Subject: our own gigabit fibre module

We sell network switches and need a plug-in SFP fibre transceiver, 1000BASE-LX with two LC ports. It carries 1.25 Gb/s at 1310 nm over two single-mode fibres, up to 10 km, at 0 to 70 °C. We expect to need 200,000 a year.

It must fit any INF-8074i cage, 14.0 x 8.95 mm inside. From the module's rear, the insertion stop is at 47.5 mm and the catch face at 45 mm. The catch is 2.6 mm wide and 0.65 mm high. The card edge is 9.2 x 1.0 mm, 3.2 mm inside the rear and 2.25 mm above the underside. The last 10.4 mm is open underneath. LC ports follow IEC 61754-20, 6.25 mm apart.

Cages sit side by side at 14.25 mm. Latched, the module may stand out 12 mm and be 14 mm high there. It may weigh 25 g.

Technicians swap modules under power, by hand, after unplugging the fibres. Releasing one should take no more than 12 N. The cage's sprung tongue needs 11 N to press it clear, and drawing the module out then takes up to 12 N. Latched, it must hold against a 90 N pull on its nose. Plugging in puts 18 N on the card, and each fibre plug presses inward with 6 N.

Supply is 3.3 V, 1 W at most, with inrush no more than 30 mA above the steady current. The shell must be grounded to the cage near its mouth. We need blue at the front to show single mode, and 24 x 7 mm of readable label on top once the module is out.

The factory cost should stay under 9 dollars, with housing and release together under 1.20. A connector maker will build it. Its people assemble by hand at bench presses, and its moulds can have only one side core.

## Design

## What the cage leaves open

The standards fix the catch, stop, card edge and ports. I am free to choose the shell, the release and the way the optics are held. Four forces size them:

- 90 N on the catch
- 12 N of withdrawal, for which I take 12.5 N
- 18 N on the card
- 6 N from each fibre plug

Positions below run from the port face to the rear, and heights from the module's underside. The module is 56.5 mm long, so the stop is at 9.0 and the catch face at 11.5.

## Shell and release

| Choice | Option | Result |
|---|---|---|
| Shell | Two cast halves | Walls of 0.6 mm leave 12.3 mm inside, and a casting gives no springs, so grounding needs another piece |
| | Plastic nose in a steel shell | Leaves the front open to radiation unless a shield plate is added |
| | **Cast frame in a sprung sheet sleeve** | 13.1 mm inside; the sheet also makes the grounding fingers |
| Release | Push button with a wedge | 20 N at 40 degrees. A 20 degree wedge needs 11.5 N, but there is still nothing to pull |
| | Catch on a rocker | Puts 90 N through a pivot, whose play alters the catch height; adds a pin and a spring |
| | **Fixed catch, with a bail driving a wedge** | About 4 N at the finger, and the bail is also the handle |

With cages at 14.25 mm and a 13.5 mm nose, only 0.75 mm separates two modules. Fingers cannot grip the sides, so the handle has to come forward.

## A catch with no moving part

The catch is part of the zinc body. At 90 N its face bears 90 / (2.6 x 0.65) = 53 MPa, and its 4.6 mm² root sees 20 MPa in shear. Zinc die-casting alloys yield above 200 MPa. An 18 degree ramp behind the catch pushes the cage's tongue aside on the way in.

## Turning a swing into a push

The bail is one 0.8 mm wire. Both ends are cranks of 2.0 mm throw, which go from 36 degrees ahead of plumb to 56 degrees behind it. That moves the slider 2.0 x (sin 36° + sin 56°) = 2.8 mm.

The slider's forked 40 degree wedge passes both sides of the catch. Its flat underside is 1.05 mm below the module. Less 0.05 mm of upward play and the 0.65 mm catch, that leaves 0.35 mm for release.

With friction of 0.3, the 11 N tongue needs 11 x tan(40° + 17°) + 3.3 = 20 N on the slider. The grip is 9.45 mm from the pivot, so the finger gives 20 x 2.0 / 9.45 = 4.2 N.

Shut, the grip sleeve sits behind the middle of three ears on the nose. It overlaps the ear by 0.3 mm on its way over, and the wire springs by that much. Open, the wire rests on two cast heels at 92 degrees.

As a handle, I take the worst case for the grip: a bar free at its ends, with the whole pull at mid-span. That gives 12.5 x 12.6 / 4 = 39 N·mm. Divided by 0.050 mm³, it is 780 MPa, against 1500 MPa yield for spring-hard wire.

## Keeping plug force out of the solder

Each optical barrel has a 4.0 mm collar that seats on the body's bulkhead. A moulded fork goes in behind both collars and backs onto the body. The barrels are also bonded in their cradles. If the fork is slack, 6 N over about 9 mm² of epoxy is 0.7 MPa.

The bulkhead is closed except for two 3.0 mm holes, which the 2.9 mm optical noses nearly fill.

The board lies against rails under the roof. Two cast posts in its notches can take the 18 N, at 18 / (2 x 1.79) = 5 MPa in shear. One screw holds it up. The notches leave 0.1 mm of play, so the screw's friction must hold the board, or the leads are loaded before the posts. That friction must be worked out before release; if it falls short, the play at the posts has to be filled with epoxy once the screw is driven.

## Grounding at the mouth

Two fingers on top and one on each side touch the cage 8.3 and 3.5 mm inside its mouth. Free, they stand out 0.62 mm on top and 0.43 mm at the sides. The cage presses them in by about 0.17 mm. On a 5.5 mm arm of 0.2 mm sheet that gives 3 x 193,000 x 0.2 x 0.17 / (2 x 5.5²) = 325 MPa, of 930 MPa.

## Pieces at 200,000 a year

Dies pay for themselves at this volume. The 1.20 dollar limit rules out machining, and makes me peen and bend metal where pins or screws would cost more.

| Piece | Material and process | What the process asks |
|---|---|---|
| Body | Zinc, hot-chamber die cast, nickel plated | Open underneath; one slide for both bays; only 0.2 degrees of draft there, to keep port size |
| Cover | Three-quarter-hard 304 strip, 0.2 mm, progressive die | One thickness, bend reliefs, last folds round a mandrel |
| Bail | Spring-hard 304 wire, CNC formed | One bend radius, 0.8 mm |
| Grip sleeve | Blue TPU tube, extruded and cut | One section; soft enough to pass the wire's bends |
| Latch slider | Zinc, die cast, nickel plated | Flat parting face, draft, no undercut |
| Optics retainer | PBT-GF30 V0, injection moulded | Straight pull; gate clear of the seating faces |
| Circuit board | FR4, four layers, 1.0 mm | Bevelled card edge; parts clear of posts and screw |
| Label | White PET film, die cut | Rounded corners |

I buy the transmitter, the receiver and a 1.6 x 4 thread-forming screw. The lasers come graded, and fixed resistors set each grade's power. This saves a controller and serves the cost aim. A soft start on the board limits inrush.

## Order at the bench

1. Stick the label on the body.
2. Push the sleeve onto the bail. Lay in the slider and bail, then peen the lips that hold them, before any electronics are present.
3. Solder both optical units to the board.
4. Put epoxy in the cradles and bring this group in, tilted 2.5 degrees, over the posts.
5. Press in the retainer, then drive the screw. In this order the leads are not strained.
6. Slide the cover on from the rear and bend in its two catches. They stop it sliding off, and 30 degree ramps draw it down on the roof.
7. Program and test.

## Check against the brief

| Target | Verdict |
|---|---|
| Cage, catch, card and port sizes | Met: shell 13.5 x 8.5 mm, with fingers that spring in; other faces at their standard sizes; open underneath for the last 56.5 - 46.1 = 10.4 mm |
| 12 mm out, 14 mm high, 14.25 mm pitch | Met latched: 10.1, 12.4 and 13.5 mm wide. Open, the bail reaches 17.2 mm out |
| 25 g | Met: 17 g |
| Hold 90 N | Met by calculation |
| Release within 12 N | Unlatching 4.2 N; snapping over the ear is estimated at 4 to 10 N, to be tested |
| Withdraw at 12 N, no tools | Met by calculation |
| 18 N on card, 6 N per plug | Posts strong enough by calculation; load on the leads and lasting load on the epoxy not shown yet; retainer fit to be tested |
| 1 W, 30 mA inrush | 0.7 W in normal use; inrush estimated at 17 mA; maximum power and inrush to be tested |
| 10 km, 0 to 70 °C | To be tested |
| Grounding near the mouth | Met on top and both sides; emissions to be tested |
| Blue mark, 24 x 7 mm label | Met: blue grip; 27 x 8.5 mm fully visible |
| One side core, bench presses | Met: one slide forms both bays; joints are pressed, peened, bent, bonded, soldered or screwed at the bench |
| 9 and 1.20 dollars | Not costed; served by cast and stamped pieces, peened joints and fixed resistors. Prices of pieces and labour must be added up before tooling is ordered |

Weak spots, of which the first two stay open:

- The tongue rises toward its root, so clearance at the catch is less than 0.35 mm. The slider's flat ends about 1 mm ahead of the catch face; the tongue's rise over that length must be worked out, and the release tried in several cages.
- Draft in the body leaves the retainer's ribs only about 0.02 mm of crush, in their upper half. Tolerances can use that up, and then the epoxy carries the plug force, with creep at 70 °C still to be worked out. The ribs must be reshaped to follow the draft.
- Only friction holds the bail open.
- Fitted plugs stand in the bail's way but do not lock it.
- Only the two optical cans are hermetic.

design.py (build123d, millimetres) builds the pieces and their assembly, and ends with product, the parts list, where each made piece names the folder of its shop programs. Its other words: bodies: what moves as one, the first standing still; joins: how the copies of a body hold; joints: a tree, each at 0 in the pose drawn; holds_by: the pair that keeps a setting, or hand, or load; stops: copies that meet at the end of a range; loops: pins that close a linkage; order: each copy with the way it comes from, and how far; show: about six seconds of the product at work; stands: false if it is held, hung or bolted down; mounted: what a wall, door or bench holds; set: formed after fitting; along: threaded on before the wire is fixed; part_of: the larger machine; in_place: wound, tied or threaded where it sits; yearly: how many are made in a year; spec: the ratings, loads, sizes and flows of such a product; turn: leaves its place by turning; tools: tool points with their payload.

FILE: design.py
"""x runs from the port face to the rear, z up from the underside of the cover."""
from math import cos, radians, sin, tan

from build123d import *


# SFP module, INF-8074i
LENGTH, WIDTH, HEIGHT = 56.5, 13.5, 8.5
STOP_X = LENGTH - 47.5  # shoulder that meets the cage
HOOK_X, HOOK_W, HOOK_L, HOOK_H = LENGTH - 45, 2.6, 2.6, 0.65  # latch post
CAVITY_W, CAVITY_END = 6.3, HOOK_X + 1.7  # room for the sliding actuator
CARD_END, CARD_Z, CARD_W, CARD_T, CARD_BEVEL = LENGTH - 3.2, 2.25, 9.2, 1.0, 0.3  # card edge

# Duplex LC receptacle, IEC 61754-20
PORT_PITCH, PORT, AXIS_Z, CATCH_X = 6.25, 4.69, 3.75, 3.05
KEY_W, LEDGE_TOP, BAY_TOP, LATCH_SLOT, BAY_R = 3.7, 6.8, 7.8, 2.95, 0.3
BAY_DEPTH, STUB_X, FERRULE_D = CATCH_X + 8.85, CATCH_X + 9.9, 1.25  # the plug has 0.25 of overtravel
PORTS = (PORT_PITCH / 2, -PORT_PITCH / 2)  # transmit, receive

# Play a side: of the springy cover, of a pivot, between castings, and round stamped edges
GAP, PLAY, CLEAR, ROOM = 0.05, 0.08, 0.1, 0.2

# Cover
SHEET, BEND_R, RELIEF, CORNER_R, SLIT_R = 0.2, 0.2, 0.6, 0.15, 0.1
FOLD = SHEET + BEND_R
EDGE_LOW, EDGE_HIGH, EDGE_R = (3.3, 1.5), (5.5, 6.8), 1.0  # the slanted front edge
FLAP_X, FLAP_Y, FOLD_X, SEAM = 14.6, 5.5, 15.7, 0.2
POINT_X, WINDOW_X, WINDOW_Y, LIP_H = 26.4, 29.0, 4.75, 0.8  # label window
FLOOR_END, SKIRT_R = 44.0, 3.3
HEEL_CUT, FLOOR_CUT, FLOOR_X = (4.7, 6.15), (STOP_X + ROOM, 4.5), HOOK_X + HOOK_L + GAP
FLANGE_Y, FLANGE_L, FLANGE_R, FLANGE_ANGLE = 5.7, 1.3, 0.6, 45  # lead-in for the cage's tongue, INF-8074i
FINGER_W, FINGER_RISE, FINGER_TIP = 2.1, 5.5, 1.5
TOP_UP, SIDE_UP, FINGER_DOWN = 6.5, 4.5, 5  # slopes; the cage presses each finger in by 0.17
FINGER_WINDOW, FINGER_R, ROOT = (7.8, 3.2), 0.6, 0.2
TOP_FINGER, SIDE_FINGER = (23.0, 2.5), (18.2, HEIGHT / 2)  # roots
TAB_ROOT, TAB_WINDOW, TAB_L, TAB_W, TAB_ANGLE = (27.6, 5.7), (2.2, 2.0), 1.7, 1.4, 18  # catch
SLOT_AT, SLOT = (42.4, 1.85), (2.4, 0.45)

# Body
DRAFT, BAY_DRAFT, CORE_DRAFT, PARTING_Z, CAST_R = 0.6, 0.2, 2, 7.3, 0.4
INSET = SHEET + GAP
BODY_END, CHIN_Z, CHIN_CHAMFER, NOSE_CHAMFER = 56.2, 0.7, 0.3, 0.4
EAR_X, DETENT_TOP, EAR_R, SCOOP_Z, SCOOP_R = 1.2, 9.3, 0.4, 7.2, 1.1
EAR_TOP = 9.0  # the outer ears stay under the formed wire at its tolerance
OPENING_END, OPENING_W, OPENING_Z, RECESS_L, RECESS_DEPTH = 7.5, 4.85, 7.65, 1.6, 0.1
PIP_X, PIP_L, PIP_H = 4.0, 0.5, 0.15
CHEEK_X, CHEEK_DEPTH = 1.8, 0.1
NOTCH_L, NOTCH_H, NOTCH_W = 1.7, 1.0, 5.6
PLATEAU_X, PLATEAU_Y, GROOVE_X, GROOVE_Y = 25.6, 4.3, 28.7, WINDOW_Y + SHEET + GAP / 2
TOOTH_X, TOOTH_Y, TOOTH_Z, MIDDLE_W, MIDDLE_Z = 0.5, (2.9, 5.2), -1.2, 1.6, -0.8
HEEL_Y, HEEL_Z = (4.6, 6.55), -0.9
CEILING, HOLE_D, INNER_Y, WALL_END, CRADLE_END = 6.85, 3.0, 5.5, 18.3, 18.0
RAIL_END, REAR_WALL_T, REAR_WALL_Z, RAMP_ANGLE = 45.8, 0.9, 4.5, 30
POST_AT, POST, HOOK_FLAT, HOOK_TIP = (39.0, 5.9), (2.0, 1.0), 0.6, 0.4
GUIDE_X, GUIDE_Y, GUIDE_Z, GUIDE_LIP_END, WIRE_SEAT_Z = 4.8, 4.3, -1.75, 7.8, -0.8
LIP = 0.5  # guides and bail seats are cast longer, and peened into lips this wide

# Bail, shut, about its pivot; it springs 0.3 as the sleeve snaps over the middle ear
WIRE, WIRE_R, BAIL_Y = 0.8, 0.8, 6.3
PIVOT = (1.9, CHIN_Z - WIRE / 2)
STEP, ARM, LEAN, GRIP_X, SWING = 2.55, 9.3, 0.33, 1.7, 92
THROW, CRANK_ANGLE, CRANK_Y = 2.0, -36, (0.1, 2.3)  # both ends are cranks, which lean forward of plumb
SLEEVE_D, SLEEVE_BORE, SLEEVE_L = 1.5, 0.75, 11.0
CRANK_X, CRANK_OPEN_X = (PIVOT[0] + THROW * sin(radians(CRANK_ANGLE + swing)) for swing in (0, SWING))
STROKE = CRANK_OPEN_X - CRANK_X

# Latch slider, bail shut; its wedge reaches 0.4 deeper than the post
SLIDER_W, SLIDER_Z, WIDE_X, WEDGE_ANGLE, WEDGE_TIP = 4.8, -1.05, (2.5, 2.9), 40, 0.4
YOKE_W, YOKE_Z, YOKE_T, YOKE_TOP = 3.2, -2.0, 0.7, -0.25
YOKE_X = (CRANK_X - WIRE / 2 - CLEAR, CRANK_X + WIRE / 2 + CLEAR)

# Optical units: (diameter, rear end) of each step
NOSE_X, NOSE_D, LEAD_IN, COLLAR_X, COLLAR_D = STUB_X - 4, 2.9, 0.2, 14.6, 4.0
NECK_X, NECK_D, BARREL_D, HEADER_X = (15.2, 16.6), 3.0, 4.2, 21.6
BARREL = [(COLLAR_D, NECK_X[0]), (NECK_D, NECK_X[1]), (BARREL_D, 18.6)]
LASER_CAN = [(5.0, 20.4), (5.6, HEADER_X)]  # TO-56
DIODE_CAN = [(5.2, 20.2), (4.7, 21.2), (5.4, HEADER_X)]  # TO-46
LEAD_D, LEAD_R, LEAD_BENDS, LEAD_END = 0.45, 0.7, (HEADER_X + 1.3, HEADER_X + 2.9), 26.6  # 1 mm of each lead stays straight at the glass
LASER_LEADS = [(0.7, 0.7), (-0.7, 0.7), (-0.7, -0.7), (0.7, -0.7)]  # y, z on the header
DIODE_LEADS = [(0.7, 1.0), (-0.7, 1.0), (-1.1, -0.6), (0, -1.2), (1.1, -0.6)]

# Retainer, whose ribs are crushed as it is pressed in
RETAINER_X, RETAINER_W, RETAINER_TOP, RETAINER_R = (NECK_X[0], 16.3), 11.2, 5.9, 0.3
RIB_PITCH, RIB_W, RIB_H, RIB_RAMP, CRUSH = 5.4, 0.4, 0.2, 0.8, 0.05

# Board and its thread-forming screw
BOARD_X, BOARD_W, SHOULDER_X, BOARD_R = 24.8, 12.6, 45.8, 0.55
SCREW_X, SCREW_D, SCREW_L, SCREW_HEAD, SCREW_TIP = 41.6, 1.6, 4.0, (3.0, 1.3), 1.3
SCREW_HOLE, BOSS_D, PILOT_D, PILOT_DEPTH = 1.9, 3.2, 1.3, 3.6

# Label
LABEL_X, LABEL_W, LABEL_T, LABEL_R = (25.8, 56.1), 8.5, 0.1, 0.5
LABEL_Z = HEIGHT - INSET - CLEAR - LABEL_T

LIFT = WIRE / 2 + STEP - PIVOT[1]  # the open bail is the lowest piece


def span(u0, u1, v0, v1, r=0, mode=Mode.ADD):
    """A rectangle between two corners, with corners of radius r."""
    with BuildSketch() as sketch, Locations(((u0 + u1) / 2, (v0 + v1) / 2)):
        Rectangle(abs(u1 - u0), abs(v1 - v0))
        if r:
            fillet(sketch.vertices(), r)
    add(sketch.sketch, mode=mode)


def outline(*points):
    """A polygon; a third number rounds that corner."""
    with BuildSketch() as sketch:
        with BuildLine():
            Polyline(*[p[:2] for p in points], close=True)
        make_face()
        for u, v, r in (p for p in points if len(p) == 3):
            fillet(sketch.vertices().sort_by_distance((u, v, 0))[0], r)
    face = sketch.face()
    add(face if face.normal_at().Z > 0 else -face)


def both_sides(left):
    """The corners of one half, followed by their mirror images about x."""
    return left + [(x, -y, *rest) for x, y, *rest in reversed(left)]


def block(x0, x1, y0, y1, z0, z1, taper=0, r=0, mode=Mode.ADD):
    """A pad that is drawn at z0 and narrows toward z1."""
    with BuildSketch(Plane.XY.offset(z0), mode=Mode.PRIVATE) as sketch:
        span(x0, x1, y0, y1, r)
    extrude(sketch.sketch, z1 - z0, taper=taper, mode=mode)


def pocket(*sizes):
    block(*sizes, mode=Mode.SUBTRACT)


def side_plane(y):
    """x and z at y; it extrudes toward -y."""
    return Plane.XZ.offset(-y)


def make_bay():
    """The room of one LC port, drawn at its mouth, and the hole for the optical nose; the port is 4.75 at the mouth and 4.66 at the back."""
    half = PORT / 2 + BAY_DEPTH * 2 / 3 * tan(radians(BAY_DRAFT))
    floor, ledge = AXIS_Z - half, AXIS_Z + half
    left = [(half, floor, BAY_R), (half, ledge, BAY_R), (KEY_W / 2, ledge), (KEY_W / 2, LEDGE_TOP), (half, LEDGE_TOP), (half, BAY_TOP)]
    with BuildPart() as bay:
        with BuildSketch(Plane.YZ):
            outline(*left, *[(-y, *rest) for y, *rest in reversed(left)])
        extrude(amount=BAY_DEPTH, taper=BAY_DRAFT)
        with BuildSketch(Plane.YZ):
            span(-NOTCH_W / 2, NOTCH_W / 2, floor, floor + NOTCH_H)
        extrude(amount=NOTCH_L, taper=BAY_DRAFT)
        with BuildSketch(Plane.YZ.offset(COLLAR_X)), Locations((0, AXIS_Z)):
            Circle(HOLE_D / 2)
        extrude(amount=BAY_DEPTH - COLLAR_X, taper=-CORE_DRAFT)
    return bay.part


def make_body(staked=True):
    """Zinc die casting: LC nose, latch post, bulkhead, roof, cradles and board rails. The left half is mirrored."""
    lean, slope = PARTING_Z * tan(radians(DRAFT)), CEILING * tan(radians(CORE_DRAFT))
    half, top, port = WIDTH / 2, HEIGHT - INSET, PORTS[0]
    low_x, high_x, rail_z = EDGE_LOW[0] - CLEAR, EDGE_HIGH[0] - CLEAR, CARD_Z + CARD_T
    rail_x = TAB_ROOT[0] + ROOT + TAB_L + CLEAR  # the cover's catch swings in just before the rail, which keeps the cover on
    ramp_y, ramp_z = half - SHEET - (TAB_L - 2 * CORNER_R) * sin(radians(TAB_ANGLE)), TAB_ROOT[1] + TAB_W / 2 - GAP
    seat, seat_x, guide_y = WIRE / 2 + PLAY, RETAINER_X[1] + RIB_H - CRUSH, SLIDER_W / 2 + CLEAR
    opening = (port - OPENING_W / 2, port + OPENING_W / 2)
    with BuildPart() as nose:
        for ear, reach in ((EAR_TOP, half), (DETENT_TOP, port)):
            with BuildSketch(Plane.XZ):
                outline((CHIN_CHAMFER, CHIN_Z), (low_x, CHIN_Z), (low_x, EDGE_LOW[1]), (high_x, EDGE_HIGH[1]), (high_x, HEIGHT), (CATCH_X, HEIGHT),
                        (CATCH_X, ear, EAR_R), (EAR_X, ear, EAR_R / 2), (EAR_X, SCOOP_Z, SCOOP_R), (0, SCOOP_Z), (0, CHIN_Z + CHIN_CHAMFER))
            extrude(amount=-reach)
        with BuildSketch(Plane.XY.offset(PARTING_Z), mode=Mode.PRIVATE) as plan:
            outline((-1, -1), (LENGTH, -1), (LENGTH, half), (NOSE_CHAMFER, half), (-1, half - NOSE_CHAMFER - 1))
        below = extrude(plan.sketch, -PARTING_Z, taper=DRAFT, mode=Mode.PRIVATE)
        add(below + extrude(plan.sketch, HEIGHT, mode=Mode.PRIVATE), mode=Mode.INTERSECT)
        # sunk cheek over the parting line, and the rebate behind the ear
        pocket(CHEEK_X, high_x, half - CHEEK_DEPTH, half, PARTING_Z, DETENT_TOP)
        pocket(CATCH_X, high_x, half - INSET, half, top, HEIGHT)
    with BuildPart() as body:
        # trunk under the cover
        with BuildSketch(Plane.XZ):
            outline((low_x, INSET), (WALL_END - slope, INSET), (WALL_END, CEILING, CAST_R), (rail_x - lean, CEILING, CLEAR), (rail_x, rail_z),
                    (RAIL_END, rail_z), (RAIL_END + slope, CEILING, CAST_R), (BODY_END, CEILING), (BODY_END, top, CAST_R),
                    (FLAP_X, top), (FLAP_X, HEIGHT), (low_x, HEIGHT))
        extrude(amount=-half)
        # ramp over the catch, which is wedged under it and draws the cover down on the roof
        with BuildSketch(Plane.YZ.offset(TAB_ROOT[0])):
            outline(*[(y, ramp_z + (y - ramp_y) * tan(radians(RAMP_ANGLE))) for y in (INNER_Y - slope, half)], (half, CEILING), (INNER_Y - slope, CEILING))
        extrude(amount=rail_x - TAB_ROOT[0])
        with BuildSketch(Plane.YZ):
            outline((0, 0), (half - INSET - lean, 0), (half - INSET, PARTING_Z), (half - INSET, HEIGHT, BEND_R), (0, HEIGHT))
        extrude(amount=LENGTH, mode=Mode.INTERSECT)
        chamfer(body.edges().filter_by(Axis.X).filter_by_position(Axis.Z, top - GAP, top).sort_by(Axis.Y)[-1], BEND_R / 2)
        block(FLAP_X, FOLD_X - CLEAR, FLAP_Y + CLEAR, half - INSET - BEND_R, top, HEIGHT)
        add(nose.part)
        # label floor, and the groove whose outer wall holds the cover's lip, and so its seam shut
        pocket(PLATEAU_X, LENGTH, 0, PLATEAU_Y, LABEL_Z, HEIGHT)
        with BuildSketch(Plane.YZ.offset(GROOVE_X)):
            outline((PLATEAU_Y, top), (PLATEAU_Y, HEIGHT - LIP_H - ROOM), (GROOVE_Y, HEIGHT - LIP_H - ROOM), (GROOVE_Y, top - CLEAR), (GROOVE_Y + CLEAR, top))
        extrude(amount=LENGTH, mode=Mode.SUBTRACT)
        # room for the optics and the board, behind a closed bulkhead
        pocket(CRADLE_END - slope, LENGTH + 1, -INNER_Y, INNER_Y, 0, CEILING, CORE_DRAFT)
        pocket(COLLAR_X - ROOM, seat_x + lean, -RETAINER_W / 2 - ROOM, RETAINER_W / 2 + ROOM, 0, RETAINER_TOP + ROOM, DRAFT)
        block(COLLAR_X - ROOM, COLLAR_X, port - COLLAR_D / 2, port + COLLAR_D / 2, AXIS_Z - COLLAR_D / 2, CEILING)  # square seat for the collar
        with BuildSketch(Plane.YZ.offset(RETAINER_X[1])), Locations((port, 0)):
            SlotCenterToCenter(2 * AXIS_Z, BARREL_D + GAP, rotation=90)  # cradle
        extrude(amount=WALL_END - RETAINER_X[1], mode=Mode.SUBTRACT)
        # LC bay, with the slot for the plug's latch and the opening behind its catch
        pocket(0, CATCH_X, port - LATCH_SLOT / 2, port + LATCH_SLOT / 2, OPENING_Z, DETENT_TOP)
        pocket(CATCH_X, OPENING_END, *opening, OPENING_Z, HEIGHT)
        pocket(OPENING_END, OPENING_END + RECESS_L, *opening, HEIGHT - RECESS_DEPTH, HEIGHT)
        for y in opening:
            block(PIP_X - PIP_L / 2, PIP_X + PIP_L / 2, y - PIP_H, y + PIP_H, OPENING_Z, HEIGHT)
        add(make_bay().moved(Location((0, port, 0))), mode=Mode.SUBTRACT)
        # rear wall, the post in the board's notch and the screw's boss
        block(RAIL_END - REAR_WALL_T, RAIL_END, -INNER_Y, INNER_Y, CEILING, REAR_WALL_Z, CORE_DRAFT)
        with BuildSketch(Plane.XY.offset(rail_z)), Locations(POST_AT):
            SlotOverall(*POST)
        extrude(amount=-CARD_T)
        with BuildSketch(Plane.XY.offset(rail_z)), Locations((SCREW_X, 0)):
            Circle(BOSS_D / 2)
        extrude(amount=CEILING - rail_z, taper=-CORE_DRAFT)
        with BuildSketch(Plane.XY.offset(rail_z)), Locations((SCREW_X, 0)):
            Circle(PILOT_D / 2)
        extrude(amount=PILOT_DEPTH, taper=DRAFT, mode=Mode.SUBTRACT)
        # slider's channel; SFP latch post, with an upright face and a ramp, on the land where the cage's tongue lies
        pocket(0, STOP_X, 0, guide_y, 0, CHIN_Z)
        pocket(STOP_X, CAVITY_END, 0, CAVITY_W / 2, 0, CHIN_Z)
        block(CAVITY_END, HOOK_X + HOOK_L, 0, CAVITY_W / 2 - ROOM, 0, INSET)
        block(HOOK_X, CAVITY_END, 0, HOOK_W / 2, 0, CHIN_Z)
        with BuildPart():
            with BuildSketch():
                outline((HOOK_X, 0), (HOOK_X, HOOK_W / 2), (HOOK_X + HOOK_FLAT, HOOK_W / 2), (HOOK_X + HOOK_L, HOOK_TIP / 2), (HOOK_X + HOOK_L, 0))
            extrude(amount=-HOOK_H)
            split(bisect_by=Plane((HOOK_X + HOOK_L, 0, 0), z_dir=(-HOOK_H, 0, HOOK_L - HOOK_FLAT)))
        # front teeth, which bear the bail and stop the slider, and the buttressed heel that stops the swing
        block(TOOTH_X, PIVOT[0] - seat, *TOOTH_Y, CHIN_Z, TOOTH_Z, r=CAST_R / 2)
        block(TOOTH_X, YOKE_X[1], -MIDDLE_W / 2, MIDDLE_W / 2, CHIN_Z, MIDDLE_Z, r=CAST_R / 2)
        block(PIVOT[0] + WIRE / 2 + GAP, low_x, *HEEL_Y, CHIN_Z, HEEL_Z)
        with BuildSketch(side_plane(HEEL_CUT[1] - ROOM)):
            outline((low_x, INSET), (low_x, HEEL_Z), (HEEL_CUT[0] - ROOM, HEEL_Z / 2), (HEEL_CUT[0] - ROOM, INSET))
        extrude(amount=HEEL_CUT[1] - ROOM - HEEL_Y[0])
        # rear tooth, and the slider's guide, whose rear face is the SFP stop; as cast, each holds its lip's metal at its tip
        with BuildPart(mode=Mode.PRIVATE) as wire_lip:
            block(PIVOT[0] + seat - LIP, PIVOT[0] + seat, TOOTH_Y[0], HEEL_Y[0], PIVOT[1], WIRE_SEAT_Z)
            with Locations(Location((PIVOT[0], 0, PIVOT[1]), (90, 0, 0))):
                Cylinder(seat, WIDTH, mode=Mode.SUBTRACT)
        with BuildPart(mode=Mode.PRIVATE) as guide_lip:
            block(GUIDE_X, GUIDE_LIP_END, guide_y - LIP, guide_y, SLIDER_Z - CLEAR, GUIDE_Z)
        for lip, (x0, x1, y0, y1, tip) in ((wire_lip.part, (PIVOT[0] + seat, low_x, TOOTH_Y[0], HEEL_Y[0], WIRE_SEAT_Z)),
                                           (guide_lip.part, (GUIDE_X, STOP_X, guide_y, GUIDE_Y, GUIDE_Z))):
            block(x0, x1, y0, y1, CHIN_Z, tip if staked else tip - lip.volume / (x1 - x0) / (y1 - y0))
            if staked:
                add(lip)
        mirror(about=Plane.XZ)
    return body.part


def make_tongue(width, runs):
    """A strip of the cover's sheet that leaves its root along x; runs are (length, slope in degrees)."""
    points = [Vector(-ROOT, 0), Vector(ROOT, 0)]
    for length, slope in runs:
        points.append(points[-1] + Vector(length, 0).rotate(Axis.Z, slope))
    with BuildPart() as tongue:
        with BuildSketch(Plane.XZ):
            with BuildLine():
                if runs[0][1]:
                    FilletPolyline(*points, radius=FINGER_R + SHEET / 2)
                else:
                    Line(points[0], points[-1])
            trace(line_width=SHEET)
        extrude(amount=width / 2, both=True)
        fillet(tongue.edges().filter_by(lambda e: abs(e.length - SHEET) < 1e-4).sort_by(Axis.X)[-2:], 2 * CORNER_R)
    return tongue.part


def make_fold(plane, centre, quadrant, length):
    """A 90 degree bend of the cover."""
    with BuildPart() as fold:
        with BuildSketch(plane), Locations(centre):
            Circle(FOLD)
            Circle(BEND_R, mode=Mode.SUBTRACT)
            Rectangle(FOLD, FOLD, align=[Align.MIN if q > 0 else Align.MAX for q in quadrant], mode=Mode.INTERSECT)
        extrude(amount=length)
    return fold.part

def make_cover(staked=True):
    """Stainless sleeve, folded up from its floor to a seam on top. The left half is mirrored."""
    half, r = WIDTH / 2, CORNER_R
    flat_y, wall_top, lip_x, lip_y, flange_x = half - FOLD, HEIGHT - FOLD, WINDOW_X + RELIEF, WINDOW_Y + FOLD, FLOOR_END + RELIEF
    top_finger, side_finger = (make_tongue(FINGER_W, [(FINGER_RISE, up), (FINGER_TIP, -FINGER_DOWN)]) for up in (TOP_UP, SIDE_UP))
    catch = make_tongue(TAB_W, [(TAB_L, TAB_ANGLE if staked else 0)])
    with BuildPart() as cover:
        # floor, open for the latch, with a sloping flange that leads the cage's tongue under it and shields the board
        with BuildSketch():
            outline((EDGE_LOW[0], flat_y), (EDGE_LOW[0], HEEL_CUT[1], r), (*HEEL_CUT, r), (HEEL_CUT[0], FLOOR_CUT[1], r), (*FLOOR_CUT, r),
                    (FLOOR_CUT[0], CAVITY_W / 2, r), (FLOOR_X, CAVITY_W / 2, r),
                    (FLOOR_X, 0), (flange_x, 0), (flange_x, FLANGE_Y), (FLOOR_END, FLANGE_Y), (FLOOR_END, flat_y))
        extrude(amount=SHEET)
        with BuildSketch(Plane.YZ.offset(flange_x)):
            span(0, FLANGE_Y, 0, SHEET)
        revolve(axis=Axis((flange_x, 0, SHEET + FLANGE_R), (0, -1, 0)), revolution_arc=FLANGE_ANGLE)
        with BuildSketch(Plane(Location((flange_x, 0, SHEET + FLANGE_R), (0, -FLANGE_ANGLE, 0))).offset(-SHEET - FLANGE_R)):
            outline((0, 0), (FLANGE_L, 0), (FLANGE_L, FLANGE_Y, r), (0, FLANGE_Y))
        extrude(amount=SHEET)
        # side, with its finger, catch and slot
        add(make_fold(Plane.YZ.offset(EDGE_LOW[0]), (flat_y, FOLD), (1, -1), FLOOR_END - EDGE_LOW[0]))
        with BuildSketch(side_plane(half)):
            outline((EDGE_LOW[0], FOLD), (FLOOR_END, FOLD), (FLOOR_END, FOLD + r), (flange_x, FOLD + r), (flange_x, 0, r), (LENGTH, 0, SKIRT_R),
                    (LENGTH, wall_top), (FOLD_X, wall_top), (FOLD_X, wall_top - r), (FOLD_X - RELIEF, wall_top - r), (FOLD_X - RELIEF, HEIGHT, r),
                    (EDGE_HIGH[0], HEIGHT, r), (*EDGE_HIGH, EDGE_R), (*EDGE_LOW, EDGE_R))
            with Locations(SIDE_FINGER):
                RectangleRounded(*FINGER_WINDOW, SLIT_R, align=(Align.MAX, Align.CENTER), mode=Mode.SUBTRACT)
            with Locations(TAB_ROOT):
                RectangleRounded(*TAB_WINDOW, SLIT_R, align=(Align.MIN, Align.CENTER), mode=Mode.SUBTRACT)
            with Locations(SLOT_AT):
                SlotOverall(*SLOT, mode=Mode.SUBTRACT)
        extrude(amount=SHEET)
        add(Plane((SIDE_FINGER[0], half - SHEET / 2, SIDE_FINGER[1]), (-1, 0, 0), (0, 1, 0)) * side_finger)
        add(Plane((TAB_ROOT[0], half - SHEET / 2, TAB_ROOT[1]), (1, 0, 0), (0, -1, 0)) * catch)
        # top flap, with its finger, half of the label window and its lip
        add(make_fold(Plane.YZ.offset(FOLD_X), (flat_y, wall_top), (1, 1), LENGTH - FOLD_X))
        with BuildSketch(Plane.XY.offset(HEIGHT - SHEET)):
            outline((FOLD_X, flat_y), (FOLD_X, FLAP_Y, r), (FLAP_X, FLAP_Y, r), (FLAP_X, SEAM / 2, r), (POINT_X, SEAM / 2, r), (WINDOW_X, WINDOW_Y),
                    (WINDOW_X, lip_y + r), (lip_x, lip_y + r), (lip_x, lip_y), (LENGTH, lip_y), (LENGTH, flat_y))
            with Locations(TOP_FINGER):
                RectangleRounded(*FINGER_WINDOW, SLIT_R, align=(Align.MAX, Align.CENTER), mode=Mode.SUBTRACT)
        extrude(amount=SHEET)
        add(Plane((*TOP_FINGER, HEIGHT - SHEET / 2), (-1, 0, 0), (0, 0, 1)) * top_finger)
        add(make_fold(Plane.YZ.offset(lip_x), (lip_y, wall_top), (-1, 1), LENGTH - lip_x))
        block(lip_x, LENGTH, WINDOW_Y, WINDOW_Y + SHEET, HEIGHT - LIP_H, wall_top)
        mirror(about=Plane.XZ)
    return cover.part


def bail_corners():
    """The wire's centre line, from one crank, through the grip, to the other."""
    x, z = CRANK_X - PIVOT[0], -THROW * cos(radians(CRANK_ANGLE))
    left = [(x, CRANK_Y[0], z), (x, CRANK_Y[1], z), (0, CRANK_Y[1], 0), (0, BAIL_Y, 0), (-STEP, BAIL_Y, 0), (LEAN - STEP, BAIL_Y, ARM), (GRIP_X, BAIL_Y, ARM)]
    return [Vector(p) for p in both_sides(left)]


def make_bail():
    with BuildPart() as bail:
        with BuildLine() as path:
            FilletPolyline(*bail_corners(), radius=WIRE_R)
        with BuildSketch(Plane(bail_corners()[0], z_dir=(0, 1, 0))):
            Circle(WIRE / 2)
        sweep(path=path.wire())
    return bail.part


def make_grip_sleeve():
    with BuildPart() as sleeve:
        with BuildSketch(Plane.XZ):
            Circle(SLEEVE_D / 2)
            Circle(SLEEVE_BORE / 2, mode=Mode.SUBTRACT)
        extrude(amount=SLEEVE_L / 2, both=True)
    return sleeve.part


def make_latch_slider():
    """The SFP sliding actuator: the cranks drive its yoke both ways, and its forked wedge presses the cage's tongue down off the post.

    The tongue then lies on its flat underside and doesn't push the bail back. It stops on the middle tooth and on the post.
    """
    top, front, run = CHIN_Z - GAP, YOKE_X[0] - YOKE_T, 1 / tan(radians(WEDGE_ANGLE))
    tip, fork, notch = STOP_X + WEDGE_TIP * run, MIDDLE_W / 2 + CLEAR, HOOK_W / 2 + CLEAR
    with BuildPart() as slider:
        with BuildSketch(Plane.XY.offset(top)):
            outline(*both_sides([(YOKE_X[1], fork), (front, fork), (front, YOKE_W / 2), (WIDE_X[0], YOKE_W / 2), (WIDE_X[1], SLIDER_W / 2),
                                 (tip, SLIDER_W / 2), (tip, notch), (HOOK_X - STROKE, notch)]))
        extrude(amount=YOKE_Z - top, taper=DRAFT)
        with BuildSketch(Plane.XZ):
            outline((front, top), (front, YOKE_Z, ROOM), (YOKE_X[1] + YOKE_T, YOKE_Z, ROOM), (WIDE_X[0], SLIDER_Z, CAST_R),
                    (STOP_X + SLIDER_Z * run, SLIDER_Z, CAST_R), (tip, WEDGE_TIP), (tip, top))
        extrude(amount=SLIDER_W, both=True, mode=Mode.INTERSECT)
        pocket(*YOKE_X, -YOKE_W, YOKE_W, YOKE_Z, YOKE_TOP, DRAFT)
    return slider.part


def make_optics_retainer():
    """A fork, pressed in behind both collars: it clamps them on the bulkhead and lifts the barrels into their cradles. The cover shuts it in."""
    back, low, high = RETAINER_X[1], SHEET + RETAINER_R, RETAINER_TOP - RETAINER_R
    with BuildPart() as retainer:
        with BuildSketch(Plane.YZ.offset(RETAINER_X[0])):
            span(-RETAINER_W / 2, RETAINER_W / 2, SHEET, RETAINER_TOP, RETAINER_R)
            with Locations(*[(y, AXIS_Z + NECK_D / 2) for y in PORTS]):
                SlotCenterToCenter(NECK_D, NECK_D, rotation=90, mode=Mode.SUBTRACT)
        extrude(amount=back - RETAINER_X[0])
        chamfer(retainer.edges().filter_by(Axis.Y).group_by(Axis.Z)[-1].group_by(Axis.X)[0], LEAD_IN)
        with BuildSketch(*[side_plane(y + RIB_W / 2) for y in (-RIB_PITCH, 0, RIB_PITCH)]):
            outline((back, low), (back + RIB_H, low), (back + RIB_H, high - RIB_RAMP), (back, high))
        extrude(amount=RIB_W)
    return retainer.part


def make_optical_unit(can, leads):
    """LC barrel with a can behind it; its leads are formed to straddle the board."""
    bore, nose, x = FERRULE_D / 2, NOSE_D / 2, COLLAR_X
    profile = [(STUB_X, 0), (STUB_X, bore), (NOSE_X + LEAD_IN, bore), (NOSE_X, bore + LEAD_IN), (NOSE_X, nose - LEAD_IN), (NOSE_X + LEAD_IN, nose), (x, nose)]
    for diameter, end in BARREL + can:
        profile += [(x, diameter / 2), (end, diameter / 2)]
        x = end
    with BuildPart() as unit:
        with BuildSketch():
            outline(*profile, (HEADER_X, 0))
        revolve(axis=Axis.X)
        for y, z in leads:
            pad = (CARD_Z + CARD_T + LEAD_D / 2 if z > 0 else CARD_Z - LEAD_D / 2) - AXIS_Z
            with BuildLine() as path:
                FilletPolyline((HEADER_X, y, z), (LEAD_BENDS[0], y, z), (LEAD_BENDS[1], y, pad), (LEAD_END, y, pad), radius=LEAD_R)
            with BuildSketch(Plane.YZ.offset(HEADER_X)), Locations((y, z)):
                Circle(LEAD_D / 2)
            sweep(path=path.wire())
    return unit.part


def make_transmitter():
    return make_optical_unit(LASER_CAN, LASER_LEADS)


def make_receiver():
    return make_optical_unit(DIODE_CAN, DIODE_LEADS)


def board_outline():
    """Notched for the posts, and narrowed to the SFP card edge."""
    half, root = BOARD_W / 2, POST_AT[1] - POST[1] / 2 - CLEAR
    x0, x1 = POST_AT[0] - POST[0] / 2 - CLEAR, POST_AT[0] + POST[0] / 2 + CLEAR
    with BuildSketch() as plan:
        outline(*both_sides([(BOARD_X, half, BOARD_R), (x0, half), (x0, root, BOARD_R), (x1, root, BOARD_R), (x1, half),
                             (SHOULDER_X, half, BOARD_R), (SHOULDER_X, CARD_W / 2, BOARD_R), (CARD_END, CARD_W / 2)]))
    return plan.sketch


def make_circuit_board():
    with BuildPart() as board:
        extrude(board_outline(), CARD_T)
        chamfer(board.edges().filter_by(Axis.Y).group_by(Axis.X)[-1], CARD_BEVEL)
        with Locations((SCREW_X, 0)):
            Hole(SCREW_HOLE / 2)
    return board.part


def make_screw():
    """Pan head, with its point toward -z."""
    r, head = SCREW_D / 2, SCREW_HEAD[0] / 2
    with BuildPart() as screw:
        with BuildSketch(Plane.XZ):
            outline((0, -SCREW_L), (r / 5, -SCREW_L), (r, SCREW_TIP - SCREW_L), (r, 0), (head, 0), (head, SCREW_HEAD[1], CAST_R), (0, SCREW_HEAD[1]))
        revolve(axis=Axis.Z)
        for turn in (0, 90):
            with Locations((0, 0, SCREW_HEAD[1])):
                Box(SCREW_D, CAST_R, SCREW_HEAD[1], rotation=(0, 0, turn), mode=Mode.SUBTRACT)
    return screw.part


def make_label():
    with BuildPart() as label:
        block(*LABEL_X, -LABEL_W / 2, LABEL_W / 2, 0, LABEL_T, r=LABEL_R)
    return label.part


def at(x, y, z):
    """A point of the module, as it lies over the floor."""
    return [x, y, z + LIFT]


if __name__ == "__main__":
    bail_place = Location(at(PIVOT[0], 0, PIVOT[1]), (0, -SWING, 0))
    assembly = Compound(children=[
        Location(at(0, 0, 0)) * make_body(),  # Body-1
        Location(at(0, 0, 0)) * make_cover(),  # Cover-1
        Location(at(0, 0, LABEL_Z)) * make_label(),  # Label-1
        bail_place * make_bail(),  # Bail-1
        bail_place * Location((GRIP_X, 0, ARM)) * make_grip_sleeve(),  # Grip sleeve-1
        Location(at(STROKE, 0, 0)) * make_latch_slider(),  # Latch slider-1
        Location(at(0, 0, 0)) * make_optics_retainer(),  # Optics retainer-1
        Location(at(0, PORTS[0], AXIS_Z)) * make_transmitter(),  # Transmitter-1
        Location(at(0, PORTS[1], AXIS_Z)) * make_receiver(),  # Receiver-1
        Location(at(0, 0, CARD_Z)) * make_circuit_board(),  # Circuit board-1
        Location(at(SCREW_X, 0, CARD_Z), (180, 0, 0)) * make_screw(),  # Board screw-1
    ])

TILT = 2.5  # the board goes in tilted, over its posts and the boss
product = {
    "name": "SFP 1000BASE-LX fibre transceiver",
    "yearly": 200000,
    "pieces": {
        "Body": {"folder": "body", "material": "zinc", "finish": "nickel", "set": True},
        "Cover": {"folder": "cover", "material": "stainless steel 304", "finish": "stainless steel", "set": True},  # three-quarter-hard strip, 930 MPa yield
        "Label": {"folder": "label", "material": "PET", "finish": "white plastic"},
        "Bail": {"folder": "bail", "material": "stainless steel 304", "finish": "stainless steel"},  # spring-hard wire, 1500 MPa yield
        "Grip sleeve": {"folder": "grip_sleeve", "material": "TPU", "finish": "#5ab8e8 plastic"},
        "Latch slider": {"folder": "latch_slider", "material": "zinc", "finish": "nickel"},
        "Optics retainer": {"folder": "optics_retainer", "material": "PBT-GF30 V0", "finish": "black plastic"},
        "Circuit board": {"folder": "circuit_board", "material": "FR4"},
        "Board screw": {"bought": "TAPPING 1.6x4", "finish": "stainless steel"},
        "Transmitter": {"bought": "LC TOSA, 1310 nm laser diode 0.25 mW with monitor, graded, TO-56 with isolated case, 1.25 Gb/s, 1.2 V 0.03 W",
                        "material": "stainless steel 304", "finish": "stainless steel", "grams": 1.2},
        "Receiver": {"bought": "LC ROSA, PIN photodiode with preamplifier, TO-46, 1.25 Gb/s, 3.3 V 0.1 W", "finish": "#c88a2a plastic", "grams": 0.5},
    },
    "bodies": {"module": ["Body-1"], "bail": ["Bail-1", "Grip sleeve-1"], "slider": ["Latch slider-1"]},
    "joins": [["Cover-1", "Body-1", "stake"],
              ["Label-1", "Body-1", "glue"], ["Transmitter-1", "Body-1", "glue"], ["Receiver-1", "Body-1", "glue"],  # epoxy in both cradles
              ["Transmitter-1", "Circuit board-1", "solder"], ["Receiver-1", "Circuit board-1", "solder"], ["Grip sleeve-1", "Bail-1", "press"]],
    "joints": [
        {"name": "bail", "type": "hinge", "on": "module", "moves": "bail", "at": at(PIVOT[0], 0, PIVOT[1]), "axis": [0, 1, 0], "range": [0, SWING],
         "holds_by": ["Grip sleeve-1", "Body-1"]},  # when shut; open, it lies on its heels
        {"name": "latch", "type": "slide", "on": "module", "moves": "slider", "at": at(STOP_X, 0, 0), "axis": [-1, 0, 0], "range": [0, STROKE]},
    ],
    "stops": [{"joint": "bail", "at": 0, "between": ["Bail-1", "Body-1"]}, {"joint": "bail", "at": SWING, "between": ["Bail-1", "Body-1"]},
              {"joint": "latch", "at": 0, "between": ["Latch slider-1", "Body-1"]}, {"joint": "latch", "at": STROKE, "between": ["Latch slider-1", "Body-1"]}],
    "loops": [{"between": ["slider", "bail"], "type": "slot", "along": [0, 0, 1], "axis": [0, 1, 0],
               "at": at(CRANK_OPEN_X, 0, PIVOT[1] - THROW * cos(radians(CRANK_ANGLE + SWING)))}],
    "order": [
        {"put": ["Body-1"]},
        {"put": ["Label-1"], "from": [0, 0, 1], "travel": 5},
        {"put": ["Latch slider-1"], "from": [0, 0, -1], "travel": 6},
        {"group": "handle", "steps": [{"put": ["Bail-1"]}, {"put": ["Grip sleeve-1"], "in_place": "threaded"}]},  # the soft tube is pushed on over one crank
        {"put": ["@handle"], "from": [0, 0, -1], "travel": 6},
        {"group": "engine", "steps": [{"put": ["Circuit board-1"]}, {"put": ["Transmitter-1", "Receiver-1"], "from": [-1, 0, 0], "travel": 5}]},
        {"put": ["@engine"], "turn": {"at": at(COLLAR_X, 0, AXIS_Z - COLLAR_D / 2), "axis": [0, 1, 0], "angle": TILT},
         "path": [[6, 0, -6 * tan(radians(TILT))], [0, 0, -12]]},
        {"put": ["Optics retainer-1"], "from": [0, 0, -1], "travel": 8},
        {"put": ["Board screw-1"], "from": [0, 0, -1], "travel": 8},  # after the optics are clamped, so that the leads stay unstrained
        {"put": ["Cover-1"], "from": [1, 0, 0], "travel": LENGTH},
    ],
    "show": [{"move": {"bail": angle}, "seconds": 1.5} for angle in (SWING, 0, SWING, 0)],
    "stands": False,
    "mounted": ["Cover-1"],
    "part_of": "network switch",
    "spec": {
        "mates": [["Cover-1", "SFP module"], ["Body-1", "LC adapter"]],
        "swap": {"pull": [-1, 0, 0], "grip": "Bail-1", "release": "bail", "tools": False},
        "volts": 3.3, "watts": 0.7, "grams": 17,
        "work": [{"drive": "bail", "by": "finger", "out": "latch", "travel": 2.8, "newtons": 20}],  # the wedge against a cage tongue of 11 N
        "loads": [{"on": "Body-1", "newtons": 90, "way": [1, 0, 0], "at": at(HOOK_X, 0, -HOOK_H / 2)},  # retention
                  {"on": "Bail-1", "newtons": 12.5, "way": [-1, 0, 0]},  # extraction
                  {"on": "Circuit board-1", "newtons": 18, "way": [-1, 0, 0], "at": at(CARD_END, 0, CARD_Z + CARD_T / 2)},  # insertion
                  {"on": "Transmitter-1", "newtons": 6, "way": [1, 0, 0], "at": at(STUB_X, PORTS[0], AXIS_Z)}],  # the plug's spring
    },
}
